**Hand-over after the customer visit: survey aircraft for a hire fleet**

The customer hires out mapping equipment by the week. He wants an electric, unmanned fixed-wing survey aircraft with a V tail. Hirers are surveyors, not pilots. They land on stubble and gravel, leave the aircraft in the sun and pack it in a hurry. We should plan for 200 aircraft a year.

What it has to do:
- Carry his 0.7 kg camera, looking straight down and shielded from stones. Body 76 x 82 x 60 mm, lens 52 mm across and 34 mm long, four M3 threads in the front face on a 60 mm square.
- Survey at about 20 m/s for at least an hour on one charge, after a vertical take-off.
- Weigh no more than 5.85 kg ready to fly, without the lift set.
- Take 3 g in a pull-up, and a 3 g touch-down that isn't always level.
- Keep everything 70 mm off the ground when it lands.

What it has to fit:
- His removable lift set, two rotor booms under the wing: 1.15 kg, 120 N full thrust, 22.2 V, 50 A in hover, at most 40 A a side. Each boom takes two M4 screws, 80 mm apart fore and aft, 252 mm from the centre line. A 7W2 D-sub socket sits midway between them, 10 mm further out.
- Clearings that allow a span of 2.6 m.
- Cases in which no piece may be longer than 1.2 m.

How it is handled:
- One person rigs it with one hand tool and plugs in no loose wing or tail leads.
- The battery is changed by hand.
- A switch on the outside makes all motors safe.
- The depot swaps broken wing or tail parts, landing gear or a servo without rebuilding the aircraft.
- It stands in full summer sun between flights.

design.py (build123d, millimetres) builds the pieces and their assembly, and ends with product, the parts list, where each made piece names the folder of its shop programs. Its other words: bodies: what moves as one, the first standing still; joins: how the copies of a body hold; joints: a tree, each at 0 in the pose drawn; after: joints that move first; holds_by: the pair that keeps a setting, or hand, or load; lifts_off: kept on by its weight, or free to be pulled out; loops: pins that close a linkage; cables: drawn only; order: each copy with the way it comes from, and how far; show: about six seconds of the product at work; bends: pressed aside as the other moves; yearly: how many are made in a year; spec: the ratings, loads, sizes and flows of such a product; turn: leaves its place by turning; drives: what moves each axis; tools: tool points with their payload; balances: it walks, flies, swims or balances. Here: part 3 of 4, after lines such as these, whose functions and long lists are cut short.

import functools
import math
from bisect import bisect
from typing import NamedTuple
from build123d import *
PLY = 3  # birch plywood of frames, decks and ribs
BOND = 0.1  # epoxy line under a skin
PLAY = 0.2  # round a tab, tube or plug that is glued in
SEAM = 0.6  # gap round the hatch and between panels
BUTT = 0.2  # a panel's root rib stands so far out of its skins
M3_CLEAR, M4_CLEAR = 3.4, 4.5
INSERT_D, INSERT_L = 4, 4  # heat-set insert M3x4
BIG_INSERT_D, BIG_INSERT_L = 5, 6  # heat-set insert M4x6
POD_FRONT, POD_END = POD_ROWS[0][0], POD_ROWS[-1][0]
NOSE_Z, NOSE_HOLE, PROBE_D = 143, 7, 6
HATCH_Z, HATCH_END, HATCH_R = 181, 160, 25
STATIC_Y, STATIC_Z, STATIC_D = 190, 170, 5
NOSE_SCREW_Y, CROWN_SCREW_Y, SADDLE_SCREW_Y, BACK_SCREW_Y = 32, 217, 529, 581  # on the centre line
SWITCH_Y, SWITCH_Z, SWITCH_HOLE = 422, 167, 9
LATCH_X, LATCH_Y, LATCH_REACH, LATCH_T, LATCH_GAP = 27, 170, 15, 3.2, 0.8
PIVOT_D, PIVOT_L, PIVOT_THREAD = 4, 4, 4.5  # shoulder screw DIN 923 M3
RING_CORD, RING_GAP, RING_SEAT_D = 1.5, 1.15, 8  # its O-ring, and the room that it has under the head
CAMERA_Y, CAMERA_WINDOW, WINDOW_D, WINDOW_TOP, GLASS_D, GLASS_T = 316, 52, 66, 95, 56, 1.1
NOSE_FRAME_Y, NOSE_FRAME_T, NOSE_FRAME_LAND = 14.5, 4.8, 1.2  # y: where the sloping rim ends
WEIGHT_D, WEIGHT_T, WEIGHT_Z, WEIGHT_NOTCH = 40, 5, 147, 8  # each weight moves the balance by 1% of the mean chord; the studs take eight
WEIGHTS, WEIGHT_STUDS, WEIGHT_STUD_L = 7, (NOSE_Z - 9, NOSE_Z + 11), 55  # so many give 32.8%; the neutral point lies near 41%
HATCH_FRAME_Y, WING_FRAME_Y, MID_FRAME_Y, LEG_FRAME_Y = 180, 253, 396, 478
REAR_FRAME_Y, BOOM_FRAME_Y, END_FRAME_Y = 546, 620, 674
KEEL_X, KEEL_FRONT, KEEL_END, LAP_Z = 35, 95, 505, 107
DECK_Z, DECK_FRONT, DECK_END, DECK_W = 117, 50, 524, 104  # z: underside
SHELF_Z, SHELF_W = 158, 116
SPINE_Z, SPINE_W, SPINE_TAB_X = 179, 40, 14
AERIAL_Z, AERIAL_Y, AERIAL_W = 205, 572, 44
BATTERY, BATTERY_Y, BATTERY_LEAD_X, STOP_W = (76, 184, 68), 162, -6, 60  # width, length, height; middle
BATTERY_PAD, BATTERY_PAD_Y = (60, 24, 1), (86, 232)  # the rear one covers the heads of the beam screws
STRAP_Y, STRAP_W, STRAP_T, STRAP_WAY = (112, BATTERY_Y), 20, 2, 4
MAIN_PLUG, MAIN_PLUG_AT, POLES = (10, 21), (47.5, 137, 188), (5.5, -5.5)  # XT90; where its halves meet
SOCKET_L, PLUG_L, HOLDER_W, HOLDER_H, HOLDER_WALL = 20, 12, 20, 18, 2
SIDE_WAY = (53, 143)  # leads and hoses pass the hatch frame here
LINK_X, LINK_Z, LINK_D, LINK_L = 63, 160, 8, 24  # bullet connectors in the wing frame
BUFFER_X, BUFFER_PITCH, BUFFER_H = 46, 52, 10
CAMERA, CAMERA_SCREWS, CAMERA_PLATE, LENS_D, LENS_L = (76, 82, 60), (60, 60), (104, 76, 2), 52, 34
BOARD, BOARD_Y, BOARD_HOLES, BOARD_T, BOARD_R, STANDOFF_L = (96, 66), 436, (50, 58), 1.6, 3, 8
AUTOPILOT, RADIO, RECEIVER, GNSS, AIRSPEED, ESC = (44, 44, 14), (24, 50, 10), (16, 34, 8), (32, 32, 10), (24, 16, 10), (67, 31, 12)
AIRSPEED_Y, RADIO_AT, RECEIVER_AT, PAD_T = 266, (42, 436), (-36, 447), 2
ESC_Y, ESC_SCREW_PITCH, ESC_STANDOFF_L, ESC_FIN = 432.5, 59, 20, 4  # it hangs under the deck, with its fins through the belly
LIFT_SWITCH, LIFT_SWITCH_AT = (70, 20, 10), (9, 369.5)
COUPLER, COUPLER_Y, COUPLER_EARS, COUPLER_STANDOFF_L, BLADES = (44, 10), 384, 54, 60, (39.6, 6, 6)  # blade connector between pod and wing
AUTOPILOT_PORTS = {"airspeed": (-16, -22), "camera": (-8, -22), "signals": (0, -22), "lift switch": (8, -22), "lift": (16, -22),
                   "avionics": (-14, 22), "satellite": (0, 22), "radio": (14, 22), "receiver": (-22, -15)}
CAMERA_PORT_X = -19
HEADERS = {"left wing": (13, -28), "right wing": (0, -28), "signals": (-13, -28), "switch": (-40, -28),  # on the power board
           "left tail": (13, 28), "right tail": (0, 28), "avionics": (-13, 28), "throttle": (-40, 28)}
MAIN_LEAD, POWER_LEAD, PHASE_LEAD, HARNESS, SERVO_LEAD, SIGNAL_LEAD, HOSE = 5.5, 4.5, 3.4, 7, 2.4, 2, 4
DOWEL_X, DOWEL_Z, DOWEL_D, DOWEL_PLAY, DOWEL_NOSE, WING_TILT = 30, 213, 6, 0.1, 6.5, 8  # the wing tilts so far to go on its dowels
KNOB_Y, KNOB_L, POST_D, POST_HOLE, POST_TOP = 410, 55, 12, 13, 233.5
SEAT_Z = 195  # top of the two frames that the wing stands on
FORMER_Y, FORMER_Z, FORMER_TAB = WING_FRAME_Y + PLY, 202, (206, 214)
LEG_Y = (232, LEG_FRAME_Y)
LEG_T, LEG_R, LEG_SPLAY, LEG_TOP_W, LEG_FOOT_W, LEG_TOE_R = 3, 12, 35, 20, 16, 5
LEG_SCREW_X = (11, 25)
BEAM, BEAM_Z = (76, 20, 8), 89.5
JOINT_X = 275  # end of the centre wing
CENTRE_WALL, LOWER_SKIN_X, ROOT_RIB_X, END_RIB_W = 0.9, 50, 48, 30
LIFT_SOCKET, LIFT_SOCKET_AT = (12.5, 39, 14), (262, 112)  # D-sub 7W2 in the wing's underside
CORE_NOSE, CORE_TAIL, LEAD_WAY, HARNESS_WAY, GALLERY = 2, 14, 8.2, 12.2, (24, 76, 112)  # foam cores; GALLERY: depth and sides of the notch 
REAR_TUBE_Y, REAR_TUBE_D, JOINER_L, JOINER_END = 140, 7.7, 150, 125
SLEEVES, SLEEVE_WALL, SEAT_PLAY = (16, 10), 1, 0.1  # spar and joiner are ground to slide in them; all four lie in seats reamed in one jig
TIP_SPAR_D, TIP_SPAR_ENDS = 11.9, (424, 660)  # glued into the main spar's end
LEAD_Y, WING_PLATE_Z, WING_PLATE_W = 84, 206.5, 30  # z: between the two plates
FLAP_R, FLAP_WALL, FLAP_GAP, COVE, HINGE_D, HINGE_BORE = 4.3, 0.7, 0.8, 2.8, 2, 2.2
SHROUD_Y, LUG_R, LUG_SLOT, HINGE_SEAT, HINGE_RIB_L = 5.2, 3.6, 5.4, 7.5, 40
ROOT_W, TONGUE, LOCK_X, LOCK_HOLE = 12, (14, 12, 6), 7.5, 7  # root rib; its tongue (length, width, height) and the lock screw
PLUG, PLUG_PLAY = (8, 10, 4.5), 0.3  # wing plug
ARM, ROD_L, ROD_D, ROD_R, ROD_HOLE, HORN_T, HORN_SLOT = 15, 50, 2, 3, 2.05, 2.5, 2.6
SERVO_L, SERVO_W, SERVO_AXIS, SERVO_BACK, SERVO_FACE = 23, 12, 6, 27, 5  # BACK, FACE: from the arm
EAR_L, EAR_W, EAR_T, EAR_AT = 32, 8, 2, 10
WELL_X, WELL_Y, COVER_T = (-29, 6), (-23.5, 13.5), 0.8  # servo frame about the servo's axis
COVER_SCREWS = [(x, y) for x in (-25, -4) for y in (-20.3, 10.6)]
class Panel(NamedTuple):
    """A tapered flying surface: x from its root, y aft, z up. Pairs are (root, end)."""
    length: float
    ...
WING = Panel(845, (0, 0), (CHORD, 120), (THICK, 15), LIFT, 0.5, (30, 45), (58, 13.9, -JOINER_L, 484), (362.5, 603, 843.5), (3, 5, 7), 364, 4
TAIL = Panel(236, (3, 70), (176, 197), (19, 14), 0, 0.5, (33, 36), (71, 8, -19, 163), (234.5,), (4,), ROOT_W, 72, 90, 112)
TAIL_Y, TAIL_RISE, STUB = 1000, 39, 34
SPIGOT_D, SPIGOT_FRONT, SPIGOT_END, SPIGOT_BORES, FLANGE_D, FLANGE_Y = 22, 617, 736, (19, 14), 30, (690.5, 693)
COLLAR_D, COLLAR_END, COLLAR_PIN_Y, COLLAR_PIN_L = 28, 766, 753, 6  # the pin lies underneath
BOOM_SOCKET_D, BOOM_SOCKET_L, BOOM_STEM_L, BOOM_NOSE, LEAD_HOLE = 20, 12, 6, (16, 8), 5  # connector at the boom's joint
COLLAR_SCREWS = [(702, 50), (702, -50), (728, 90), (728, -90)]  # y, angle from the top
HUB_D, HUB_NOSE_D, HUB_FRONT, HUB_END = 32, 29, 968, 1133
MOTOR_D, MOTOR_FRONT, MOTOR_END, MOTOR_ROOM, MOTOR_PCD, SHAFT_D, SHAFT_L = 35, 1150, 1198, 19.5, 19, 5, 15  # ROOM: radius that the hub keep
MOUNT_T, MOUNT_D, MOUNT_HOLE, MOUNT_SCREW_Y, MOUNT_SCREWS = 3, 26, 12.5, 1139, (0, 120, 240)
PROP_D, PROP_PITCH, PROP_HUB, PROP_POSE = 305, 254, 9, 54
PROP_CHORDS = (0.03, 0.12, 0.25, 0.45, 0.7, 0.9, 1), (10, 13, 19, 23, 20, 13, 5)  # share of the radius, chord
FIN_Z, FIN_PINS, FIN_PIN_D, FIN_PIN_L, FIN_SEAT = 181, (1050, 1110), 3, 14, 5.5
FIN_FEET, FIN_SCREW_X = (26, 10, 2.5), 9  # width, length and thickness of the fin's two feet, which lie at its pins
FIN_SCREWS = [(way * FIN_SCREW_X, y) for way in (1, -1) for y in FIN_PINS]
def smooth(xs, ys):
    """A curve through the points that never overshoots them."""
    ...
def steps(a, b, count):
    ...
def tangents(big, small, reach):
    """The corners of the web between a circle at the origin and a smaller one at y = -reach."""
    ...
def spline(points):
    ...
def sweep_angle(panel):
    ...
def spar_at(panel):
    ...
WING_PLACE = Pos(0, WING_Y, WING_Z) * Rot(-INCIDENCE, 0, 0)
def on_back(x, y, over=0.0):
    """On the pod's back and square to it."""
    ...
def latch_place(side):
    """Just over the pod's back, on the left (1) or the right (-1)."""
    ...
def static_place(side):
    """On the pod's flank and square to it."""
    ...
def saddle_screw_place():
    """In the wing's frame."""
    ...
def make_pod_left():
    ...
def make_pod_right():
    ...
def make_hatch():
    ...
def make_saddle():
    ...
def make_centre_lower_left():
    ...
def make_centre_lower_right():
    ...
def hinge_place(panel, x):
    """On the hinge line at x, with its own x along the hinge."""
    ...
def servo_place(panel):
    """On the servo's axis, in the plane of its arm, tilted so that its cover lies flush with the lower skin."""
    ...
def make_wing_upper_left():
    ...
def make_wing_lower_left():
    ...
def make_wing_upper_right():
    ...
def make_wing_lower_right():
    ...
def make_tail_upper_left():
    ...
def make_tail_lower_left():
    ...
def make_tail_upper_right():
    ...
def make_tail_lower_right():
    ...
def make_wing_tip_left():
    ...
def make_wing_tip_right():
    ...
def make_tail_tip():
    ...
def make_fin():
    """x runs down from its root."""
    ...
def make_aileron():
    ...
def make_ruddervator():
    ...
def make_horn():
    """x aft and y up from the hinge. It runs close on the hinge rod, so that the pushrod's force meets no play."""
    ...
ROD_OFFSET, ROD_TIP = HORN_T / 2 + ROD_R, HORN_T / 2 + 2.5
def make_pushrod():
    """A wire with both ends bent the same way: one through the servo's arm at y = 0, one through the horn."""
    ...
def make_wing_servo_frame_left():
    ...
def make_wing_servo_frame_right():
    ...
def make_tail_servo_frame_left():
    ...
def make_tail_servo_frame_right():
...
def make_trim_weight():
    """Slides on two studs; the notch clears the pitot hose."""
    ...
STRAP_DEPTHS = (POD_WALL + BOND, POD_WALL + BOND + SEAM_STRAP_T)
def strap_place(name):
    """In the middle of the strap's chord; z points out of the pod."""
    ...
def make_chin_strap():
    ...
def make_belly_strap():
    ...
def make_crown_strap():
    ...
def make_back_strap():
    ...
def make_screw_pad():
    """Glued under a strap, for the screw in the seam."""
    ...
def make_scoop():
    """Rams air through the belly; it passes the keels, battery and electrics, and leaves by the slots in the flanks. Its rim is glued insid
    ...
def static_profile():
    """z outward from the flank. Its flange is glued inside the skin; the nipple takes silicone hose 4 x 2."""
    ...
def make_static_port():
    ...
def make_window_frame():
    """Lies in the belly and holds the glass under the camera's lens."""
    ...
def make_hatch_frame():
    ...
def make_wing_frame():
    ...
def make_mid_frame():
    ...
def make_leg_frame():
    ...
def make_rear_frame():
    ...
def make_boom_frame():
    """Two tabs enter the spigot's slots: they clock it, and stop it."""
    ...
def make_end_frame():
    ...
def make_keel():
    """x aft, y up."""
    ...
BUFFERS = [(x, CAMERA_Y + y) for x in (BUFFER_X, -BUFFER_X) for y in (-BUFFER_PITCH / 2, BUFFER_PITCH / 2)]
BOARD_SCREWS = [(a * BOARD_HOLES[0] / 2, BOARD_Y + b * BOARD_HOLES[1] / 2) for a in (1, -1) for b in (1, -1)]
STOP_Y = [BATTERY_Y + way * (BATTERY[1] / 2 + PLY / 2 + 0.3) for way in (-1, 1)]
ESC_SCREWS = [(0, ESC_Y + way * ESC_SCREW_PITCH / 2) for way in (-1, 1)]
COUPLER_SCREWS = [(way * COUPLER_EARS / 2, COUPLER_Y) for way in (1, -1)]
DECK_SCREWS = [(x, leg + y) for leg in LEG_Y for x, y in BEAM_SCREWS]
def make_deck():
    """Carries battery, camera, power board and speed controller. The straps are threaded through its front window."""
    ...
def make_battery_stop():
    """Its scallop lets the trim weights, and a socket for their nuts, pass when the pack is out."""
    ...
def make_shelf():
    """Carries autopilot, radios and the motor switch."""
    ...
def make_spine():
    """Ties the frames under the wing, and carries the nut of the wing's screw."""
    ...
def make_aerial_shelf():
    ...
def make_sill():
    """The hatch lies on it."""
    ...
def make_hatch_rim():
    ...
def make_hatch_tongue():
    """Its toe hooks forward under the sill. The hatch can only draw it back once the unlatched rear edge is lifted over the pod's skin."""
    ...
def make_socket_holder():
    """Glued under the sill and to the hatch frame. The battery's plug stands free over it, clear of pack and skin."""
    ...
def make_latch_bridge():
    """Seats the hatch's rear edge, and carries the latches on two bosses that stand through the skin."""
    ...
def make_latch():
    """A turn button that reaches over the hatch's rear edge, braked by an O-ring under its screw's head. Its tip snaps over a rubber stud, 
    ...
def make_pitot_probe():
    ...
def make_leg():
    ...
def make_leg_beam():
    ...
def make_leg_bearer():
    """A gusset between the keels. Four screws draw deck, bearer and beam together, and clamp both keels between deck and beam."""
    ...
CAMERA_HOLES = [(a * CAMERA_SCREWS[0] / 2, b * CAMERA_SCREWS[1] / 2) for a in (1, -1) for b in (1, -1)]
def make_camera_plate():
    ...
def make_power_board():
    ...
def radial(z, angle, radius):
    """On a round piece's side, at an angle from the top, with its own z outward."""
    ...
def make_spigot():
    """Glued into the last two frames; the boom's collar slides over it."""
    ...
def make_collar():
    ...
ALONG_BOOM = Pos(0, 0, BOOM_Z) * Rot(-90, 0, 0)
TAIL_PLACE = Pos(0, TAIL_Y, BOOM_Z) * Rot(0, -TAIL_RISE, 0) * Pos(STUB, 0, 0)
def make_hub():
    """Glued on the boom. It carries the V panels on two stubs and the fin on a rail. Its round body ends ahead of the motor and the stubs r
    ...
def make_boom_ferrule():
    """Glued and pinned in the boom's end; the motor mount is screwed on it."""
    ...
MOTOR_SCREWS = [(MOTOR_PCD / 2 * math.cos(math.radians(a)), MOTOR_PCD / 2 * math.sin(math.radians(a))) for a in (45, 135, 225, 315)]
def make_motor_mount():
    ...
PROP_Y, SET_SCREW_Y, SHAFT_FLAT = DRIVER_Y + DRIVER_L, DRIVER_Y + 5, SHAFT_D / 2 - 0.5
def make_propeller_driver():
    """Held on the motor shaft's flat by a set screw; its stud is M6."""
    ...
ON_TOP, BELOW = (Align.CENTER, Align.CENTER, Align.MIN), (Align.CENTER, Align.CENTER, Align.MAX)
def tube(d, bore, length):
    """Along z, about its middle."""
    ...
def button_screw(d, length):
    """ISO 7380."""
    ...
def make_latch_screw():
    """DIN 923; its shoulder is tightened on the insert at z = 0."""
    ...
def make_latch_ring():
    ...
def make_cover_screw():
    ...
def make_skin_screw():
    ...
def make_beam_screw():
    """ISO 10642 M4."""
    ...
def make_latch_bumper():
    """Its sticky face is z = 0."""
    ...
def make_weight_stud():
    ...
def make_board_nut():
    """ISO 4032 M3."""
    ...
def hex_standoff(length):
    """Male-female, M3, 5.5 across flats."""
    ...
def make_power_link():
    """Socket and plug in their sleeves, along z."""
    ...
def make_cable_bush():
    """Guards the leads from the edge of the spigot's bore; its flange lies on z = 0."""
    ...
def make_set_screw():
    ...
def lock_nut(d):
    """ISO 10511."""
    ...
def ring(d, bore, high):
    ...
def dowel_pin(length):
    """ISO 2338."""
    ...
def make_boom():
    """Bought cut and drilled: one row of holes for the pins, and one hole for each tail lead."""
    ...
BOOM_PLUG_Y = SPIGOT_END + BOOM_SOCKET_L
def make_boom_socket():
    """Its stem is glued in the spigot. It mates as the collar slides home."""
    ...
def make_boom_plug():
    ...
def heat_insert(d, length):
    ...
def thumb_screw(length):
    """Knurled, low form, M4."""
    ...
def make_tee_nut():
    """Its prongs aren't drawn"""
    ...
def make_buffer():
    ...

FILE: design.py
def make_servo_case():
    """The output shaft is x; the arm's middle plane is x = 0."""
    middle = SERVO_AXIS - SERVO_L / 2
    with BuildPart() as case:
        with Locations((-(SERVO_BACK + SERVO_FACE) / 2, middle)):
            Box(SERVO_BACK - SERVO_FACE, SERVO_L, SERVO_W)
        fillet(case.edges().filter_by(Axis.X), 0.8)
        with Locations((-EAR_AT, middle)):
            Box(EAR_T, EAR_L, EAR_W)
            with Locations((0, EAR_L / 2 - 2.2), (0, 2.2 - EAR_L / 2)):
                Cylinder(1, EAR_T, rotation=(0, 90, 0), mode=Mode.SUBTRACT)
        with BuildSketch(Plane.YZ.offset(-SERVO_FACE)):
            Circle(5.5)
            with Locations((-7, 0)):
                Circle(3)
        extrude(amount=2.5)
        with BuildSketch(Plane.YZ.offset(-SERVO_FACE - 3)):
            Circle(2.55)
        extrude(amount=6, mode=Mode.SUBTRACT)
    return case.part


def make_servo_arm():
    """Output shaft with its arm and screw, as sold."""
    with BuildPart() as arm:
        with BuildSketch(Plane.YZ):
            Circle(3.5)
            with Locations((0, -ARM)):
                Circle(2.5)
            Polygon(*tangents(3.5, 2.5, ARM), align=None)
            with Locations((0, -ARM)):
                Circle(ROD_D / 2 + 0.04, mode=Mode.SUBTRACT)
        extrude(amount=HORN_T / 2, both=True)
        with BuildSketch(Plane.YZ.offset(-SERVO_FACE - 2.9)):
            Circle(2.5)
        extrude(amount=SERVO_FACE + 2.9)
        with BuildSketch(Plane.YZ):
            Circle(2)
        extrude(amount=2.5)
    return arm.part


def make_wing_plug():
    with BuildPart() as plug:
        Box(*PLUG, align=(Align.MIN, Align.CENTER, Align.CENTER))
        Box(4, PLUG[1] - 2.2, PLUG[2] - 2, align=(Align.MAX, Align.CENTER, Align.CENTER))
    return plug.part


def make_wing_socket():
    with BuildPart() as socket:
        with Locations((-BUTT, 0)):
            Box(*PLUG, align=(Align.MAX, Align.CENTER, Align.CENTER))
        Box(4.5, PLUG[1] - 2, PLUG[2] - 1.8, align=(Align.MAX, Align.CENTER, Align.CENTER), mode=Mode.SUBTRACT)
    return socket.part


def make_main_socket():
    """XT90; its mouth faces up, at z = 0."""
    with BuildPart() as socket:
        Box(*MAIN_PLUG, SOCKET_L, align=BELOW)
        Box(MAIN_PLUG[0] - 2, MAIN_PLUG[1] - 2, SOCKET_L, mode=Mode.SUBTRACT)
    return socket.part


def make_main_plug():
    with BuildPart() as plug:
        Box(*MAIN_PLUG, PLUG_L, align=ON_TOP)
        Box(MAIN_PLUG[0] - 2.1, MAIN_PLUG[1] - 2.1, SOCKET_L / 2 - PLAY, align=BELOW)
    return plug.part


COUPLER_Z, COUPLER_FLANGE, COUPLER_BACK = DECK_Z + PLY + COUPLER_STANDOFF_L, 2, 5


def make_coupler_socket():
    """Its ears stand on z = 0. The contacts' slots are open fore and aft, so the blades swing in with the wing; they are drawn as one"""
    high = SEAT_Z - COUPLER_FLANGE - 0.5 - COUPLER_Z
    with BuildPart() as socket:
        with Locations((0, 0, -COUPLER_BACK)):
            Box(*COUPLER, high + COUPLER_BACK, align=ON_TOP)
        with BuildSketch():
            SlotCenterToCenter(COUPLER_EARS, 8)
            with GridLocations(COUPLER_EARS, 1, 2, 1):
                Circle(M3_CLEAR / 2, mode=Mode.SUBTRACT)
        extrude(amount=COUPLER_FLANGE)
        with Locations((0, 0, high)):
            Box(BLADES[0] + 2 * PLAY, COUPLER[1], BLADES[2] + 1, align=BELOW, mode=Mode.SUBTRACT)
    return socket.part


def make_coupler_plug():
    """Its flange lies under z = 0."""
    with BuildPart() as plug:
        Box(*COUPLER, 13, align=ON_TOP)
        Box(COUPLER[0] + 8, COUPLER[1] + 2, COUPLER_FLANGE, align=BELOW)
        Box(*BLADES[:2], COUPLER_FLANGE + BLADES[2], align=BELOW)
    return plug.part


def make_lift_socket():
    """D-sub 7W2; its face is z = 0 and looks down."""
    with BuildPart() as socket:
        with BuildSketch():
            RectangleRounded(*LIFT_SOCKET[:2], 2)
        extrude(amount=LIFT_SOCKET[2])
        with BuildSketch():
            Trapezoid(25.2, 8.4, 80, rotation=90)
        extrude(amount=6, mode=Mode.SUBTRACT)
    return socket.part


def make_hose_tee():
    """Its branch stands on z = 0."""
    with BuildPart() as tee:
        Cylinder(HOSE / 2 + 0.5, 6, align=ON_TOP)
        with Locations((0, 0, 6)):
            Cylinder(HOSE / 2 + 1, 12, rotation=(0, 90, 0))
            Cylinder(1, 12, rotation=(0, 90, 0), mode=Mode.SUBTRACT)
        Cylinder(0.9, 6, align=ON_TOP, mode=Mode.SUBTRACT)
    return tee.part


def module(length, width, high, sockets=()):
    """A cased unit that stands on z = 0, with sockets (x, y) let into its sides."""
    with BuildPart() as unit:
        with BuildSketch():
            RectangleRounded(length, width, min(length, width) / 10)
        extrude(amount=high)
        chamfer(unit.faces().sort_by(Axis.Z)[-1].edges(), 0.8)
        for x, y in sockets:
            with Locations((x, y, high / 2)):
                Box(7, 7, 3.5, mode=Mode.SUBTRACT)
    return unit.part


def make_speed_controller():
    with BuildPart() as unit:
        add(module(*ESC))
        with Locations((0, 0, ESC[2])):
            with GridLocations(1, 4, 1, 6):
                Box(ESC[0] - 16, 2, 2 * ESC_FIN, mode=Mode.SUBTRACT)  # cooling fins
        with GridLocations(ESC_SCREW_PITCH, 1, 2, 1):
            Hole(M3_CLEAR / 2)
    return unit.part


def make_battery():
    with BuildPart() as pack:
        Box(*BATTERY, align=ON_TOP)
        fillet(pack.edges(), 5)
    return pack.part


def make_battery_pad():
    with BuildPart() as pad:
        Box(*BATTERY_PAD, align=ON_TOP)
    return pad.part


def make_strap():
    """Round the battery and under the deck, along z."""
    under = BATTERY_PAD[2] + PLY
    with BuildPart() as strap:
        with BuildSketch():
            with Locations((0, (BATTERY[2] - under) / 2)):
                RectangleRounded(BATTERY[0] + 2 * STRAP_T, BATTERY[2] + under + 2 * STRAP_T, STRAP_T + 0.3)
                RectangleRounded(BATTERY[0], BATTERY[2] + under, 0.3, mode=Mode.SUBTRACT)
        extrude(amount=STRAP_W / 2, both=True)
    return strap.part


def make_camera():
    """It looks down; its front face is z = 0."""
    with BuildPart() as camera:
        add(module(*CAMERA, [(CAMERA_PORT_X, CAMERA[1] / 2)]))
        Cylinder(LENS_D / 2, LENS_L, align=BELOW)
        with Locations((0, 0, -LENS_L)):
            Cone(LENS_D / 2 - 3, LENS_D / 2 - 10, 3, align=ON_TOP, mode=Mode.SUBTRACT)
        with Locations(*CAMERA_HOLES):
            Cylinder(1.5, 7, align=ON_TOP, mode=Mode.SUBTRACT)  # M3
    return camera.part


def make_switch():
    """Its button points to -x; it stands on z = 0."""
    with BuildPart() as case:
        Box(14, 12, 2 * (SWITCH_Z - SHELF_Z - PLY), align=(Align.MIN, Align.CENTER, Align.MIN))
        with Locations((0, 0, SWITCH_Z - SHELF_Z - PLY)):
            Cylinder(2.05, 14, rotation=(0, 90, 0), mode=Mode.SUBTRACT)
    return case.part


def make_switch_button():
    """z outward from the switch's face."""
    return turned([(0, -5), (2, -5), (2, 4), (3.8, 4), (3.8, 18), (3.3, 18.5), (0, 18.5)])


STATOR_D, BELL_Y, BELL_WALL = 28, MOTOR_FRONT + 7, 3


def make_motor():
    """Outrunner 35 x 48: foot and stator."""
    end, bore = MOTOR_END - BELL_WALL - 1, SHAFT_D / 2 + 0.02
    with BuildPart() as motor:
        add(turned([(0, MOTOR_FRONT), (HUB_D / 2, MOTOR_FRONT), (MOTOR_D / 2, MOTOR_FRONT + 3), (MOTOR_D / 2, BELL_Y - 0.5), (STATOR_D / 2, BELL_Y - 0.5), (STATOR_D / 2, end),
                    (bore, end), (bore, MOTOR_FRONT + 2), (0, MOTOR_FRONT + 2)]))
        with Locations(*[(x, y, MOTOR_FRONT) for x, y in MOTOR_SCREWS]):
            Cylinder(1.5, 6, align=ON_TOP, mode=Mode.SUBTRACT)  # M3
    return motor.part


def make_motor_shaft():
    """The motor's bell with its shaft; the holes in its end draw air through the winding."""
    r, inner, shaft, floor = MOTOR_D / 2, MOTOR_D / 2 - BELL_WALL, SHAFT_D / 2 - 0.01, MOTOR_END - BELL_WALL
    with BuildPart() as rotor:
        add(turned([(0, MOTOR_FRONT + 2.1), (shaft, MOTOR_FRONT + 2.1), (shaft, floor), (inner, floor), (inner, BELL_Y), (r, BELL_Y), (r, MOTOR_END - 2), (r - 2, MOTOR_END),
                    (shaft, MOTOR_END), (shaft, MOTOR_END + SHAFT_L), (0, MOTOR_END + SHAFT_L)]))
        with Locations((0, 0, MOTOR_END)):
            with PolarLocations(MOTOR_PCD / 2, 6):
                Hole(3, BELL_WALL)
        with Locations((0, -SHAFT_FLAT, SET_SCREW_Y)):
            Box(SHAFT_D, 2, 7, align=(Align.CENTER, Align.MAX, Align.CENTER), mode=Mode.SUBTRACT)
    return rotor.part


def make_propeller():
    """Two twisted blades along x, of even pitch. Turning about +z it blows toward +z, and its drag tightens its nut."""
    chord, outlines = smooth(*PROP_CHORDS), []
    for share in steps(0.03, 1, 14):
        radius = share * PROP_D / 2
        twist = min(math.degrees(math.atan2(PROP_PITCH, 2 * math.pi * radius)), 8 + 100 * share)
        place = Pos(radius, 0, PROP_HUB / 2) * Rot(-twist, 0, 0)
        curves = [[(0, -chord(share) / 2 * math.cos(a), side * (0.5 + 2.4 * (1 - share) ** 2) * math.sin(a)) for a in steps(0, math.pi, 6)] for side in (1, -1)]
        outlines.append(Wire([spline(curves[0]), spline(curves[1][::-1])]).moved(place))
    one = Solid.make_loft(outlines)
    with BuildPart() as propeller:
        Cylinder(9.5, PROP_HUB, align=ON_TOP)
        add([one, one.rotate(Axis.Z, 180)])
        Hole(3.03)
    return propeller.part


# ================================================================ places
def across(place, own):
    """The same place on the right side, for a piece whose twin is its mirror image along its own axis "X", "Y" or "Z"."""
    plane = Plane(place)
    origin, x, z = (Vector(-v.X, v.Y, v.Z) for v in (plane.origin, plane.x_dir, plane.z_dir))
    return Location(Plane(origin, x_dir=-x if own == "X" else x, z_dir=-z if own == "Z" else z))


def both(place, own="X"):
    return [place, across(place, own)]


WING_PANEL = WING_PLACE * Pos(JOINT_X + SEAM, 0, 0)
PANEL_PLACE = {WING: WING_PANEL, TAIL: TAIL_PLACE}
RIGHT_WING, RIGHT_TAIL = across(WING_PANEL, "X"), across(TAIL_PLACE, "X")
SIDEWAYS, ALONG_X, UPSIDE_DOWN = Location(Plane.YZ), Rot(0, 90, 0), Rot(180, 0, 0)


def on_panels(place_of, own="X"):
    """Left wing, right wing, left tail, right tail."""
    return [place for panel in (WING, TAIL) for place in both(PANEL_PLACE[panel] * place_of(panel), own)]


def frame_place(y, z=0):
    return Pos(0, y, z) * Rot(90, 0, 0)


def rib_places(panel, station):
    return both(PANEL_PLACE[panel] * Pos(panel.ribs[panel.stations.index(station)], 0, 0) * SIDEWAYS, "Z")


def tube_places(panel, at, ends):
    return both(PANEL_PLACE[panel] * Pos(sum(ends) / 2, *at) * ALONG_X)


def shroud_places(panel):
    ahead = (SHROUD_Y + PLY / 2) / math.cos(math.radians(sweep_angle(panel)))
    return [place for bay in shroud_bays(panel) for place in both(PANEL_PLACE[panel] * Pos(0, -ahead, sum(shroud_room(panel)) / 2 - panel.lift) * hinge_place(panel, sum(bay) / 2), "Z")]


def hinge_ends(panel):
    return panel.flap_x - (PLY if panel is WING else 7), panel.length + HINGE_SEAT - 1


def hinge_length(panel):
    return round((hinge_ends(panel)[1] - hinge_ends(panel)[0]) / math.cos(math.radians(sweep_angle(panel))))


def hinge_rod_places(panel):
    return both(PANEL_PLACE[panel] * hinge_place(panel, sum(hinge_ends(panel)) / 2) * ALONG_X)


def flap_place(panel):
    return hinge_place(panel, panel.horn_x)


def arm_place(panel):
    """The arm stands parallel to the horn."""
    return Pos(servo_place(panel).position) * Rot(0, 0, sweep_angle(panel))


def rod_place(panel):
    rise = panel.lift - servo_place(panel).position.Z
    return arm_place(panel) * Pos(0, 0, -ARM) * Rot(math.degrees(math.asin(rise / ROD_L)), 0, 0)


def cover_place(panel):
    return servo_place(panel) * Pos(0, 0, -(SERVO_W + COVER_T) / 2)


def cover_screw_places():
    return [place for side in zip(*(on_panels(lambda panel: cover_place(panel) * Pos(x, y, -COVER_T / 2) * UPSIDE_DOWN) for x, y in COVER_SCREWS)) for place in side]


def keeper_places():
    return [place for side in zip(*(on_panels(lambda panel: rod_place(panel) * Pos(-ROD_TIP + 0.6, y, 0) * ALONG_X) for y in (0, ROD_L))) for place in side]


def plug_place(panel):
    return Pos(0, *plug_at(panel))


def lock_place(panel):
    return Pos(-LOCK_X, panel.tongue_y, lock_z(panel))


JOINER_ENDS = (-JOINER_L, JOINER_END)
SLEEVE_L = 2 * JOINT_X
NUT_BAR_Y = FORMER_Y + PLY
DECK_TOP, SHELF_TOP = DECK_Z + PLY, SHELF_Z + PLY
BATTERY_Z, CAMERA_Z, BOARD_Z = DECK_TOP + BATTERY_PAD[2], DECK_TOP + BUFFER_H, DECK_TOP + STANDOFF_L
LATCH_PLACES = [latch_place(1), latch_place(-1)]
LEG_PLACES = [place for y in LEG_Y for place in both(Pos(0, y, 0), "Y")]
SWITCH_PLACE = Pos(-SHELF_W / 2, SWITCH_Y, SHELF_TOP)
PROP_PLACE = ALONG_BOOM * Pos(0, 0, PROP_Y)
COLLAR_SCREW_PLACES = [ALONG_BOOM * radial(y, angle, COLLAR_D / 2) for y, angle in COLLAR_SCREWS]
MOUNT_SCREW_PLACES = [ALONG_BOOM * radial(MOUNT_SCREW_Y, angle, HUB_D / 2) for angle in MOUNT_SCREWS]

BUMPER_PLACES = [on_back(p.X, p.Y) for p in ((place * Pos(0, -LATCH_REACH, -1)).position for place in LATCH_PLACES)]
STATIC_PLACES = [static_place(1), static_place(-1)]
SKIN_SCREW_PLACES = [on_back(0, NOSE_SCREW_Y), on_back(0, CROWN_SCREW_Y), on_back(0, BACK_SCREW_Y), WING_PLACE * saddle_screw_place()]
HARD_PLACES = [place for point in hard_points() for place in both(WING_PANEL * point)]
LIFT_SOCKET_PLACE = WING_PLACE * Pos(*LIFT_SOCKET_AT, under_wing(LIFT_SOCKET_AT[1]) - 1)
CENTRE_CORE_X = ROOT_RIB_X + PLY / 2 + BOND + centre_core().ends[1]
WEIGHT_Y, ESC_Z = NOSE_FRAME_Y + NOSE_FRAME_LAND, DECK_Z - ESC_STANDOFF_L
FACING_AFT = Rot(-90, 0, 0)

if __name__ == "__main__":
    keel, leg, leg_beam, latch, horn, pushrod, servo_cover = make_keel(), make_leg(), make_leg_beam(), make_latch(), make_horn(), make_pushrod(), make_servo_cover()
    root_rib, aileron, ruddervator, wing_shroud, tail_shroud = make_root_rib(), make_aileron(), make_ruddervator(), make_wing_shroud(), make_tail_shroud()
    rib_3, rib_5, rib_7, tail_rib_4 = make_wing_rib_3(), make_wing_rib_5(), make_wing_rib_7(), make_tail_rib_4()
    inner_core, tail_core, bearer, weight, wing_dowel, static_port = make_centre_core(), make_tail_core(), make_leg_bearer(), make_trim_weight(), make_wing_dowel(), make_static_port()
    tail_root, tail_tip = make_tail_root(), make_tail_tip()
    spar, tail_spar = (tube(panel.spar[1], round(panel.spar[1]) - 2, panel.spar[3] - panel.spar[2]) for panel in (WING, TAIL))
    joiner, tip_spar = (tube(d, round(d) - 2, b - a) for d, (a, b) in ((REAR_TUBE_D, JOINER_ENDS), (TIP_SPAR_D, TIP_SPAR_ENDS)))
    main_sleeve, rear_sleeve = (tube(d, d - 2 * SLEEVE_WALL, SLEEVE_L) for d in SLEEVES)
    wing_hinge, tail_hinge = (tube(HINGE_D, 0, hinge_length(panel)) for panel in (WING, TAIL))
    servo_case, servo_arm, keeper, cover_screw, plug, socket = make_servo_case(), make_servo_arm(), ring(5, ROD_D, 1.5), make_cover_screw(), make_wing_plug(), make_wing_socket()
    insert, big_insert, buffer, strap, latch_ring, bumper = heat_insert(3, INSERT_L), heat_insert(4, BIG_INSERT_L), make_buffer(), make_strap(), make_latch_ring(), make_latch_bumper()
    standoff, esc_standoff, coupler_standoff = (hex_standoff(length) for length in (STANDOFF_L, ESC_STANDOFF_L, COUPLER_STANDOFF_L))
    m3x6, m3x8, m3x16, m4x10, m3_nut, m4_nut = button_screw(3, 6), button_screw(3, 8), button_screw(3, 16), button_screw(4, 10), make_board_nut(), lock_nut(4)
    wing_plate, power_link, lift_socket, beam_screw, weight_stud = make_wing_plate(), make_power_link(), make_lift_socket(), make_beam_screw(), make_weight_stud()
    latch_screw, fin_pin, battery_stop, screw_pad, skin_screw = make_latch_screw(), dowel_pin(FIN_PIN_L), make_battery_stop(), make_screw_pad(), make_skin_screw()
    battery_pad = make_battery_pad()
    assembly = Compound(children=[
        Location() * make_pod_left(),  # Pod left-1
        Location() * make_pod_right(),  # Pod right-1
        strap_place("Chin") * make_chin_strap(),  # Chin strap-1
        strap_place("Belly") * make_belly_strap(),  # Belly strap-1
        strap_place("Crown") * make_crown_strap(),  # Crown strap-1
        strap_place("Back") * make_back_strap(),  # Back strap-1
        *[on_back(0, y, -STRAP_DEPTHS[1] - BOND) * screw_pad for y in (CROWN_SCREW_Y, BACK_SCREW_Y)],  # Screw pad
        *[place * skin_screw for place in SKIN_SCREW_PLACES],  # Skin screw
        Location() * make_scoop(),  # Scoop-1
        *[place * static_port for place in STATIC_PLACES],  # Static port
        Location() * make_hatch(),  # Hatch-1
        Pos(0, 0, HATCH_Z) * make_hatch_rim(),  # Hatch rim-1
        Location() * make_hatch_tongue(),  # Hatch tongue-1
        *[place * UPSIDE_DOWN * bumper for place in BUMPER_PLACES],  # Latch bumper
        Pos(0, 0, HATCH_Z - PLY) * make_sill(),  # Sill-1
        Location() * make_latch_bridge(),  # Latch bridge-1
        *[place * latch for place in LATCH_PLACES],  # Latch
        *[place * Pos(0, 0, PIVOT_L - RING_GAP / 2) * latch_ring for place in LATCH_PLACES],  # Latch ring
        *[place * latch_screw for place in LATCH_PLACES],  # Latch screw
        *[place * insert for place in LATCH_PLACES],  # Latch insert
        frame_place(POD_FRONT - BOND, NOSE_Z) * make_pitot_probe(),  # Pitot probe-1
        frame_place(NOSE_FRAME_Y) * make_nose_frame(),  # Nose frame-1
        *[Pos(0, WEIGHT_Y, z) * FACING_AFT * big_insert for z in WEIGHT_STUDS],  # Weight insert
        *[Pos(0, WEIGHT_Y - BIG_INSERT_L + WEIGHT_STUD_L, z) * FACING_AFT * weight_stud for z in WEIGHT_STUDS],  # Weight stud
        *[frame_place(WEIGHT_Y + (k + 1) * WEIGHT_T, WEIGHT_Z) * weight for k in range(WEIGHTS)],  # Trim weight
        *[Pos(0, WEIGHT_Y + WEIGHTS * WEIGHT_T, z) * FACING_AFT * m4_nut for z in WEIGHT_STUDS],  # Weight nut
        Location() * make_window_frame(),  # Window frame-1
        Pos(0, CAMERA_Y, WINDOW_TOP - BOND - GLASS_T / 2) * tube(GLASS_D, 0, GLASS_T),  # Window glass-1
        frame_place(HATCH_FRAME_Y) * make_hatch_frame(),  # Hatch frame-1
        frame_place(WING_FRAME_Y) * make_wing_frame(),  # Wing frame-1
        frame_place(MID_FRAME_Y) * make_mid_frame(),  # Mid frame-1
        frame_place(LEG_FRAME_Y) * make_leg_frame(),  # Leg frame-1
        frame_place(REAR_FRAME_Y) * make_rear_frame(),  # Rear frame-1
        frame_place(BOOM_FRAME_Y) * make_boom_frame(),  # Boom frame-1
        frame_place(END_FRAME_Y) * make_end_frame(),  # End frame-1
        *[place * keel for place in both(Pos(KEEL_X, 0, 0) * SIDEWAYS, "Z")],  # Keel
        Pos(0, 0, DECK_Z) * make_deck(),  # Deck-1
        *[frame_place(y, DECK_TOP) * battery_stop for y in STOP_Y],  # Battery stop
        Pos(0, 0, SHELF_Z) * make_shelf(),  # Shelf-1
        Pos(0, 0, SPINE_Z) * make_spine(),  # Spine-1
        Pos(0, 0, AERIAL_Z) * make_aerial_shelf(),  # Aerial shelf-1
        *[Pos(0, y, BEAM_Z) * leg_beam for y in LEG_Y],  # Leg beam
        *[Pos(0, y, BEAM_Z + BEAM[2]) * Rot(0, 0, turn) * bearer for y, turn in zip(LEG_Y, (180, 0))],  # Leg bearer
        *[Pos(x, y, DECK_TOP) * beam_screw for x, y in DECK_SCREWS],  # Beam screw
        *[place * leg for place in LEG_PLACES],  # Leg
        *[place * Pos(x, 0, BEAM_Z - LEG_T) * UPSIDE_DOWN * m4x10 for place in LEG_PLACES for x in LEG_SCREW_X],  # Leg screw
        *[Pos(0, y, DECK_TOP) * battery_pad for y in BATTERY_PAD_Y],  # Battery pad
        Pos(0, BATTERY_Y, BATTERY_Z) * make_battery(),  # Battery-1
        *[frame_place(y, BATTERY_Z) * strap for y in STRAP_Y],  # Strap
        Location() * make_socket_holder(),  # Socket holder-1
        Pos(*MAIN_PLUG_AT) * make_main_socket(),  # Main socket-1
        Pos(*MAIN_PLUG_AT) * make_main_plug(),  # Main plug-1
        *[Pos(LINK_X, 0, 0) * frame_place(WING_FRAME_Y, LINK_Z + pole) * power_link for pole in POLES],  # Power link
        *[Pos(x, y, DECK_TOP) * buffer for x, y in BUFFERS],  # Buffer
        *[Pos(x, y, DECK_Z) * UPSIDE_DOWN * m4_nut for x, y in BUFFERS],  # Buffer nut
        Pos(0, CAMERA_Y, CAMERA_Z) * make_camera_plate(),  # Camera plate-1
        *[Pos(x, y, CAMERA_Z + CAMERA_PLATE[2]) * m4_nut for x, y in BUFFERS],  # Plate nut
        Pos(0, CAMERA_Y, CAMERA_Z + CAMERA_PLATE[2]) * make_camera(),  # Camera-1
        *[Pos(x, CAMERA_Y + y, CAMERA_Z) * UPSIDE_DOWN * m3x8 for x, y in CAMERA_HOLES],  # Camera screw
        Pos(0, BOARD_Y, BOARD_Z) * make_power_board(),  # Power board-1
        *[Pos(x, y, DECK_TOP) * standoff for x, y in BOARD_SCREWS],  # Board standoff
        *[Pos(x, y, BOARD_Z + BOARD_T) * m3x6 for x, y in BOARD_SCREWS],  # Board screw
        *[Pos(x, y, DECK_Z) * UPSIDE_DOWN * m3_nut for x, y in BOARD_SCREWS],  # Board nut
        Pos(0, ESC_Y, ESC_Z) * Rot(0, 0, 90) * UPSIDE_DOWN * make_speed_controller(),  # Speed controller-1
        *[Pos(x, y, DECK_Z) * UPSIDE_DOWN * esc_standoff for x, y in ESC_SCREWS],  # Controller standoff
        *[Pos(x, y, DECK_TOP) * m3_nut for x, y in ESC_SCREWS],  # Controller nut
        *[Pos(x, y, ESC_Z - ESC[2]) * UPSIDE_DOWN * m3x16 for x, y in ESC_SCREWS],  # Controller screw
        Pos(*LIFT_SWITCH_AT, DECK_TOP) * module(*LIFT_SWITCH),  # Lift switch-1
        *[Pos(x, y, DECK_TOP) * coupler_standoff for x, y in COUPLER_SCREWS],  # Coupler standoff
        *[Pos(x, y, DECK_Z) * UPSIDE_DOWN * m3_nut for x, y in COUPLER_SCREWS],  # Coupler nut
        Pos(0, COUPLER_Y, COUPLER_Z) * make_coupler_socket(),  # Coupler socket-1
        *[Pos(x, y, COUPLER_Z + COUPLER_FLANGE) * m3x6 for x, y in COUPLER_SCREWS],  # Coupler screw
        Pos(0, BOARD_Y, SHELF_TOP) * module(AUTOPILOT[0] - 4, AUTOPILOT[1] - 4, PAD_T),  # Damping pad-1
        Pos(0, BOARD_Y, SHELF_TOP + PAD_T) * module(*AUTOPILOT, AUTOPILOT_PORTS.values()),  # Autopilot-1
        Pos(*RADIO_AT, SHELF_TOP) * module(*RADIO, [(0, RADIO[1] / 2)]),  # Telemetry radio-1
        Pos(*RECEIVER_AT, SHELF_TOP) * module(*RECEIVER, [(0, -RECEIVER[1] / 2)]),  # Receiver-1
        Pos(0, AERIAL_Y, AERIAL_Z + PLY) * module(*GNSS, [(GNSS[0] / 2, 0)]),  # Satellite receiver-1
        Pos(0, AIRSPEED_Y, DECK_TOP) * module(*AIRSPEED, [(AIRSPEED[0] / 2, 0)]),  # Airspeed sensor-1
        Pos(0, AIRSPEED_Y, DECK_TOP + AIRSPEED[2]) * make_hose_tee(),  # Hose tee-1
        SWITCH_PLACE * make_switch(),  # Motor switch-1
        Pos(-SHELF_W / 2, SWITCH_Y, SWITCH_Z) * Rot(0, -90, 0) * make_switch_button(),  # Motor switch button-1
        WING_PLACE * make_saddle(),  # Saddle-1
        WING_PLACE * make_centre_lower_left(),  # Centre lower left-1
        WING_PLACE * make_centre_lower_right(),  # Centre lower right-1
        *[place * root_rib for place in both(WING_PLACE * Pos(ROOT_RIB_X, 0, 0) * SIDEWAYS, "Z")],  # Root rib
        *[WING_PLACE * Pos(way * CENTRE_CORE_X, 0, 0) * inner_core for way in (1, -1)],  # Centre core
        WING_PANEL * make_end_rib_left(),  # End rib left-1
        RIGHT_WING * make_end_rib_right(),  # End rib right-1
        *[place * big_insert for place in HARD_PLACES],  # Lift insert
        *[place * lift_socket for place in both(LIFT_SOCKET_PLACE, "Y")],  # Lift socket
        Pos(0, COUPLER_Y, SEAT_Z) * make_coupler_plate(),  # Coupler plate-1
        Pos(0, COUPLER_Y, SEAT_Z) * make_coupler_plug(),  # Coupler plug-1
        WING_PLACE * make_saddle_cleat(),  # Saddle cleat-1
        frame_place(FORMER_Y) * make_front_former(),  # Front former-1
        frame_place(NUT_BAR_Y, DOWEL_Z) * make_nut_bar(),  # Nut bar-1
        WING_PLACE * frame_place(REAR_FORMER_Y) * make_rear_former(),  # Rear former-1
        *[Pos(0, KNOB_Y, WING_PLATE_Z + side * PLY / 2) * wing_plate for side in (1, -1)],  # Wing plate
        Pos(0, KNOB_Y, WING_PLATE_Z + PLY) * make_wing_post(),  # Wing post-1
        WING_PLACE * Pos(0, *spar_at(WING)) * ALONG_X * main_sleeve,  # Main sleeve-1
        WING_PLACE * Pos(0, *REAR_TUBE) * ALONG_X * rear_sleeve,  # Rear sleeve-1
        Pos(0, KNOB_Y, SPINE_Z) * UPSIDE_DOWN * make_tee_nut(),  # Tee nut-1
        *[Pos(way * DOWEL_X, 0, 0) * frame_place(FORMER_Y - PLY / 2, DOWEL_Z) * wing_dowel for way in (1, -1)],  # Wing dowel
        Pos(0, KNOB_Y, POST_TOP) * thumb_screw(KNOB_L),  # Wing knob-1
        WING_PANEL * make_wing_upper_left(),  # Wing upper left-1
        WING_PANEL * make_wing_lower_left(),  # Wing lower left-1
        WING_PANEL * make_wing_core_left(),  # Wing core left-1
        WING_PANEL * make_wing_root_left(),  # Wing root left-1
        WING_PANEL * make_wing_tip_left(),  # Wing tip left-1
        WING_PANEL * servo_place(WING) * make_wing_servo_frame_left(),  # Wing servo frame left-1
        RIGHT_WING * make_wing_upper_right(),  # Wing upper right-1
        RIGHT_WING * make_wing_lower_right(),  # Wing lower right-1
        RIGHT_WING * make_wing_core_right(),  # Wing core right-1
        RIGHT_WING * make_wing_root_right(),  # Wing root right-1
        RIGHT_WING * make_wing_tip_right(),  # Wing tip right-1
        across(WING_PANEL * servo_place(WING), "X") * make_wing_servo_frame_right(),  # Wing servo frame right-1
        *[place * rib_3 for place in rib_places(WING, 3)],  # Wing rib 3
        *[place * rib_5 for place in rib_places(WING, 5)],  # Wing rib 5
        *[place * rib_7 for place in rib_places(WING, 7)],  # Wing rib 7
        *[place * spar for place in tube_places(WING, spar_at(WING), WING.spar[2:])],  # Wing spar
        *[place * joiner for place in tube_places(WING, REAR_TUBE, JOINER_ENDS)],  # Rear joiner
        *[place * tip_spar for place in tube_places(WING, spar_at(WING), TIP_SPAR_ENDS)],  # Tip spar
        *[place * wing_shroud for place in shroud_places(WING)],  # Wing shroud
        *[place * wing_hinge for place in hinge_rod_places(WING)],  # Wing hinge rod
        *[place * aileron for place in both(WING_PANEL * flap_place(WING), "Z")],  # Aileron
        TAIL_PLACE * make_tail_upper_left(),  # Tail upper left-1
        TAIL_PLACE * make_tail_lower_left(),  # Tail lower left-1
        TAIL_PLACE * servo_place(TAIL) * make_tail_servo_frame_left(),  # Tail servo frame left-1
        RIGHT_TAIL * make_tail_upper_right(),  # Tail upper right-1
        RIGHT_TAIL * make_tail_lower_right(),  # Tail lower right-1
        across(TAIL_PLACE * servo_place(TAIL), "X") * make_tail_servo_frame_right(),  # Tail servo frame right-1
        *[place * tail_core for place in both(TAIL_PLACE, "Z")],  # Tail core
        *[place * tail_root for place in both(TAIL_PLACE, "Z")],  # Tail root
        *[place * tail_tip for place in both(TAIL_PLACE, "Z")],  # Tail tip
        *[place * tail_rib_4 for place in rib_places(TAIL, 4)],  # Tail rib 4
        *[place * tail_spar for place in tube_places(TAIL, spar_at(TAIL), TAIL.spar[2:])],  # Tail spar
        *[place * tail_shroud for place in shroud_places(TAIL)],  # Tail shroud
        *[place * tail_hinge for place in hinge_rod_places(TAIL)],  # Tail hinge rod
        *[place * ruddervator for place in both(TAIL_PLACE * flap_place(TAIL), "Z")],  # Ruddervator
        *[place * horn for place in on_panels(lambda panel: flap_place(panel) * SIDEWAYS, "Z")],  # Horn
        *[place * servo_case for place in on_panels(servo_place, "Z")],  # Servo
        *[place * servo_arm for place in on_panels(arm_place, "Y")],  # Servo arm
        *[place * pushrod for place in on_panels(rod_place, "Z")],  # Pushrod
        *[place * keeper for place in keeper_places()],  # Rod keeper
        *[place * servo_cover for place in on_panels(cover_place, "Z")],  # Servo cover
        *[place * cover_screw for place in cover_screw_places()],  # Cover screw
        *[place * plug for place in on_panels(lambda panel: Pos(-BUTT, 0, 0) * plug_place(panel), "Z")],  # Panel plug
        *[place * socket for place in on_panels(plug_place, "Z")],  # Panel socket
        *[place * insert for place in on_panels(lambda panel: Pos(-LOCK_X, panel.tongue_y, tongue_z(panel) + TONGUE[2] / 2))],  # Lock insert
        *[place * m3x8 for place in on_panels(lock_place)],  # Lock screw
        ALONG_BOOM * make_spigot(),  # Spigot-1
        ALONG_BOOM * Pos(0, 0, SPIGOT_FRONT) * make_cable_bush(),  # Cable bush-1
        ALONG_BOOM * make_collar(),  # Collar-1
        *[place * m3x6 for place in COLLAR_SCREW_PLACES],  # Collar screw
        ALONG_BOOM * radial(COLLAR_PIN_Y, 180, COLLAR_D / 2 - COLLAR_PIN_L - BOND) * dowel_pin(COLLAR_PIN_L),  # Collar pin-1
        ALONG_BOOM * make_boom_socket(),  # Boom socket-1
        ALONG_BOOM * make_boom_plug(),  # Boom plug-1
        ALONG_BOOM * make_boom(),  # Boom-1
        ALONG_BOOM * make_boom_ferrule(),  # Boom ferrule-1
        Location() * make_hub(),  # Tail hub-1
        Pos(0, 0, FIN_Z) * ALONG_X * make_fin(),  # Fin-1
        *[Pos(0, y, FIN_Z - FIN_SEAT + BOND) * fin_pin for y in FIN_PINS],  # Fin pin
        *[Pos(x, y, FIN_Z) * UPSIDE_DOWN * insert for x, y in FIN_SCREWS],  # Fin insert
        *[Pos(x, y, FIN_Z - FIN_FEET[2]) * UPSIDE_DOWN * m3x6 for x, y in FIN_SCREWS],  # Fin screw
        ALONG_BOOM * make_motor_mount(),  # Motor mount-1
        *[place * m3x8 for place in MOUNT_SCREW_PLACES],  # Mount screw
        ALONG_BOOM * make_motor(),  # Motor-1
        ALONG_BOOM * make_motor_shaft(),  # Motor shaft-1
        *[ALONG_BOOM * Pos(x, y, MOTOR_FRONT - MOUNT_T) * UPSIDE_DOWN * m3x8 for x, y in MOTOR_SCREWS],  # Motor screw
        ALONG_BOOM * make_propeller_driver(),  # Propeller driver-1
        ALONG_BOOM * radial(SET_SCREW_Y, 0, SHAFT_FLAT + 5) * make_set_screw(),  # Set screw-1
        PROP_PLACE * Rot(0, 0, PROP_POSE) * make_propeller(),  # Propeller-1
        PROP_PLACE * Pos(0, 0, PROP_HUB) * ring(12, 6.4, 1.6),  # Propeller washer-1
        PROP_PLACE * Pos(0, 0, PROP_HUB + 1.6) * lock_nut(6),  # Propeller nut-1
    ])


# ================================================================ the product
def spot(place, x=0, y=0, z=0):
    return [round(v, 3) for v in (place * Pos(x, y, z)).position]


def way(place, x=0, y=0, z=0):
    return [round(v, 5) for v in (place * Pos(x, y, z)).position - place.position]


def copies(name, *numbers):
    """copies("Leg", 4) gives all four; with more numbers, just those."""
    return [f"{name}-{k}" for k in (numbers if len(numbers) > 1 else range(1, numbers[0] + 1))]


def made(material, finish, *names, **more):
    return {name: {"folder": name.lower().replace(" ", "_"), "material": material, "finish": finish, **more} for name in names}


def bought(what, *names, **more):
    return {name: {"bought": what, **more} for name in names}


def thread(male, d, start, end):
    return {"male": male, "d": d, "pitch": {3: 0.5, 4: 0.7}[d], "from": list(start), "to": list(end)}


def carbon(name, d, bore, length, more=""):
    what = f"carbon fibre tube {round(d)} x {bore:g}" if bore else f"carbon fibre rod {d:g}"
    what += f", {length:g} long" + f", ground to {d:g} -0.05" * (d != round(d)) + more
    return bought(what, name, material="carbon fibre", finish="#38383a plastic", grams=round(1.55e-3 * math.pi / 4 * (d * d - bore * bore) * length, 1))


def standoffs(name, length):
    return bought(f"male-female hexagon standoff M3 x {length} + 6, 5.5 across flats, brass", name, material="brass", finish="brass", grams=round(0.22 * length, 1),
                  threads=[thread(True, 3, (0, 0, -0.75), (0, 0, -6)), thread(False, 3, (0, 0, length), (0, 0, length - 6))])


def radial_threads(d, places, radius, depth):
    return [thread(False, d, spot(radial(y, angle, radius)), spot(radial(y, angle, radius - depth))) for y, angle in places]


def put(names, direction=None, travel=30, **more):
    return {"put": [names] if isinstance(names, str) else names, **({"from": list(direction), "travel": travel} if direction else {}), **more}


def glued(name, *others):
    return [[name, other, "glue"] for other in others]


GREY, BLACK = "#9b9a9e paint", "black plastic"


class Surface(NamedTuple):
    """One of the four panels, with its control surface."""
    number: int  # among all four
    copy: int  # among its pair
    side: str
    kind: str
    panel: Panel
    flap: str
    throw: tuple  # trailing edge up, down

    @property
    def name(self):
        return f"{self.side} {self.flap.lower()}"

    def spot(self, place, x=0, y=0, z=0):
        px, py, pz = spot(PANEL_PLACE[self.panel] * place, x, y, z)
        return [px if self.side == "left" else -px, py, pz]

    def way(self, place, x=0, y=0, z=0):
        px, py, pz = way(PANEL_PLACE[self.panel] * place, x, y, z)
        return [px if self.side == "left" else -px, py, pz]

    def axis(self):
        """A positive turn lifts the trailing edge."""
        return self.way(flap_place(self.panel), 1 if self.side == "left" else -1)

    def own(self, piece):
        return f"{self.kind} {piece} {self.side}-1"

    def paired(self, piece):
        return f"{self.kind} {piece}-{self.copy}"

    def block(self, piece):
        return self.own(piece) if self.panel is WING else self.paired(piece)

    def ribs(self):
        return [self.paired(f"rib {k}") for k in self.panel.stations]

    def shrouds(self):
        return [f"{self.kind} shroud-{2 * k + self.copy}" for k in range(len(shroud_bays(self.panel)))]

    def keepers(self):
        return copies("Rod keeper", 2 * self.number - 1, 2 * self.number)


SURFACES = [Surface(1, 1, "left", "Wing", WING, "Aileron", (22, 28)), Surface(2, 2, "right", "Wing", WING, "Aileron", (22, 28)),
            Surface(3, 1, "left", "Tail", TAIL, "Ruddervator", (28, 20)), Surface(4, 2, "right", "Tail", TAIL, "Ruddervator", (28, 20))]


def panel_joins(s):
    n, root, core, spar, rod = s.number, s.block("root"), s.block("core"), s.paired("spar"), s.paired("hinge rod")
    joins = glued(s.own("upper"), root, core, *s.ribs(), *s.shrouds(), s.own("servo frame"), s.own("lower")) + glued(s.own("lower"), root, core, *s.ribs(), *s.shrouds())
    joins += glued(core, root, spar, *s.ribs(), *s.shrouds()) + glued(spar, root) + glued(rod, *(s.ribs()[:-1] or [root]))
    joins += glued(s.block("tip"), s.ribs()[-1], rod) + glued(root, f"Panel plug-{n}") + glued(f"{s.flap}-{s.copy}", f"Horn-{n}")
    joins += glued(f"Servo-{n}", f"Servo cover-{n}")  # double-sided tape takes up the servo's play in its frame
    joins += [[f"Lock insert-{n}", root, "press"]]  # knurled, and melted in
    joins += [[keeper, f"Pushrod-{n}", "clamp"] for keeper in s.keepers()]
    if s.panel is WING:
        joins += glued(f"Rear joiner-{s.copy}", root, core) + glued(f"Tip spar-{s.copy}", spar, core)
    return joins


def panel_steps(s):
    """A panel is built aside on its core, which sets ribs and twist, then slid on its tubes and locked. Its servo can be changed through the cover; its hinge is changed with the panel."""
    n, here, flap, servo = s.number, Location(), flap_place(s.panel), servo_place(s.panel)
    out, inward, over, under = s.way(here, 1), s.way(here, -1), s.way(here, z=1), s.way(here, z=-1)
    build = [put(s.paired("spar")), put(s.block("root"), inward, 20 - s.panel.spar[2] + ROOT_W), put(f"Lock insert-{n}", over, 10), put(f"Panel plug-{n}", inward)]
    if s.panel is WING:
        build += [put(f"Rear joiner-{s.copy}", inward, 160), put(f"Tip spar-{s.copy}", out, 70)]
    build += [put(s.block("core"), out, s.panel.length), *[put(rib, s.way(here, y=1), 60) for rib in s.ribs()[:-1]], put(s.ribs()[-1], out)]
    build += [put(s.own("upper"), over), put(s.own("servo frame"), under), put(s.shrouds(), under), put(s.own("lower"), under)]
    build += [{"group": s.name, "steps": [put(f"{s.flap}-{s.copy}"), put(f"Horn-{n}", s.way(flap, z=-1))]}, put(f"@{s.name}", s.way(here, y=1), 50)]
    build += [put(s.paired("hinge rod"), s.way(flap, 1), hinge_length(s.panel)), put(s.block("tip"), s.way(flap, 1))]
    build += [put([f"Servo-{n}", f"Servo arm-{n}"], s.way(servo, z=-1)), put(f"Servo cover-{n}", s.way(servo, z=-1)), put([f"Cover screw-{4 * n - k}" for k in range(4)], s.way(servo, z=-1), 10)]
    build += [put(f"Pushrod-{n}", s.way(flap, 1), 10), put(s.keepers(), s.way(flap, -1), 5)]
    group = f"{s.side} {s.kind.lower()} panel"
    return [{"group": group, "steps": build}, put(f"@{group}", out, 10 - s.panel.spar[2]), put(f"Lock screw-{n}", over, 20)]

def lead(d, finish, *corners, body="airframe"):
    """A cable along straight runs, with its corners rounded."""
    points = [Vector(p) for p in corners]
    runs = [b - a for a, b in zip(points, points[1:])]
    through = [(points[0], runs[0])]
    for k, (a, b) in enumerate(zip(runs, runs[1:])):
        room = min(a.length * (0.95 if k == 0 else 0.5), b.length * (0.95 if k == len(runs) - 2 else 0.5))
        cut = min(4 * d * math.tan(math.radians(a.get_angle(b)) / 2) + 1, room)
        through += [(points[k + 1] - a.normalized() * cut, a), (points[k + 1] + b.normalized() * cut, b)]
    through.append((points[-1], runs[-1]))
    through = [pair for pair, before in zip(through, [None, *through]) if before is None or (pair[0] - before[0]).length > 0.1]
    return {"d": d, "finish": finish, "through": [[body, [round(v, 1) for v in p], [round(v, 3) for v in run.normalized()]] for p, run in through]}


def servo_lead(s):
    """From the panel's plug along the core's channel to the servo. The servo's own plug, which parts it beside the frame, isn't drawn"""
    return lead(SERVO_LEAD, "black rubber", s.spot(plug_place(s.panel), PLUG[0] - BUTT), *[s.spot(Location(), *p) for p in lead_way(s.panel)],
                s.spot(servo_place(s.panel), -SERVO_BACK, SERVO_AXIS - SERVO_L / 2))


def header(name, rise=0):
    """The plug on a header of the power board, or a point over it."""
    x, y = HEADERS[name]
    return x, BOARD_Y + y, BOARD_Z + BOARD_T + 5 + rise


def port(name, out=0):
    """A socket of the autopilot, or a point in front of it."""
    x, y = AUTOPILOT_PORTS[name]
    side = abs(x) > abs(y)
    return x - out * side, BOARD_Y + y + math.copysign(out, y) * (not side), PORT_Z


def wing_leads(s):
    """From the power board to the coupler; from there the harness to the lift socket, and beside it the servo's lead to the panel's socket."""
    hand, name, (y, z) = (1 if s.side == "left" else -1), f"{s.side} wing", plug_at(WING)
    x, gallery, socket = header(name)[0] * 0.5 + 3, JOINT_X - END_RIB_W - GALLERY[0], s.spot(plug_place(WING), -PLUG[0] - BUTT)
    here = lambda x, y, z: s.spot(Location(), x - JOINT_X - SEAM, y, z)
    aft, fore = y + SERVO_LEAD / 2, y - HARNESS / 2
    return [lead(SERVO_LEAD, "black rubber", header(name), header(name, 14), (x, COUPLER_Y, 150), (x, COUPLER_Y, COUPLER_FOOT)),
            lead(HARNESS, "black rubber", (hand * COUPLER[0] / 2, COUPLER_Y + SERVO_LEAD / 2, SEAT_Z + 9), here(ROOT_RIB_X - 6, aft, z), here(gallery - 2, aft, z), here(gallery + 22, y + 16, z - 2),
                 here(LIFT_SOCKET_AT[0] - LIFT_SOCKET[0] / 2, y + 17, z - 3)),
            lead(SERVO_LEAD, "black rubber", (hand * COUPLER[0] / 2, COUPLER_Y - HARNESS / 2, SEAT_Z + 9), here(ROOT_RIB_X - 6, fore, z), here(gallery, fore, z), here(gallery + 16, y, z), socket)]


def tail_leads(s):
    """From the power board to the boom's socket, and from its plug to the panel's socket."""
    hand, name = (1 if s.side == "left" else -1), f"{s.side} tail"
    x, y, z = s.spot(plug_place(TAIL), 4.6 - STUB)
    return [lead(SERVO_LEAD, "black rubber", header(name), header(name, 12), (hand * 18, REAR_FRAME_Y, 158), (x, SPIGOT_FRONT - 20, z), (x, BOOM_JOINT[0], z)),
            lead(SERVO_LEAD, "black rubber", (x, BOOM_JOINT[1], z), (x, y, z), s.spot(plug_place(TAIL), -PLUG[0] - BUTT))]


PORT_Z, BOARD_TOP, COUPLER_FOOT, LIFT_TOP = SHELF_TOP + PAD_T + AUTOPILOT[2] / 2, BOARD_Z + BOARD_T, COUPLER_Z - COUPLER_BACK, DECK_TOP + LIFT_SWITCH[2]
LINK_FRONT, LINK_REAR, BOOM_JOINT = WING_FRAME_Y - LINK_L / 2, WING_FRAME_Y + LINK_L / 2, (SPIGOT_END - BOOM_STEM_L, BOOM_PLUG_Y + BOOM_SOCKET_L)
CAMERA_PORT_Z, SENSOR_Z, TEE_Z, UNDER_BOARD = CAMERA_Z + CAMERA_PLATE[2] + CAMERA[2] / 2, DECK_TOP + AIRSPEED[2] / 2, DECK_TOP + AIRSPEED[2] + 6, DECK_TOP + 3
CABLES = [lead(HOSE, "clear", (0, POD_FRONT + 19, NOSE_Z), (0, 54, NOSE_Z), (-31, 60, NOSE_Z + 4), (-44, 76, NOSE_Z + 6), (-SIDE_WAY[0], 160, SIDE_WAY[1]), (-SIDE_WAY[0], 195, SIDE_WAY[1]),
               (-46, 235, SENSOR_Z + 1), (-46, AIRSPEED_Y, SENSOR_Z), (-AIRSPEED[0] / 2, AIRSPEED_Y, SENSOR_Z))]
CABLES += [lead(HOSE, "clear", spot(place, z=static_profile()[0][1]), spot(place, z=-25), (hand * 46, 225, STATIC_Z - 10), (hand * 46, AIRSPEED_Y, TEE_Z + 6), (hand * 22, AIRSPEED_Y, TEE_Z), (hand * 6, AIRSPEED_Y, TEE_Z))
           for hand, place in zip((1, -1), STATIC_PLACES)]
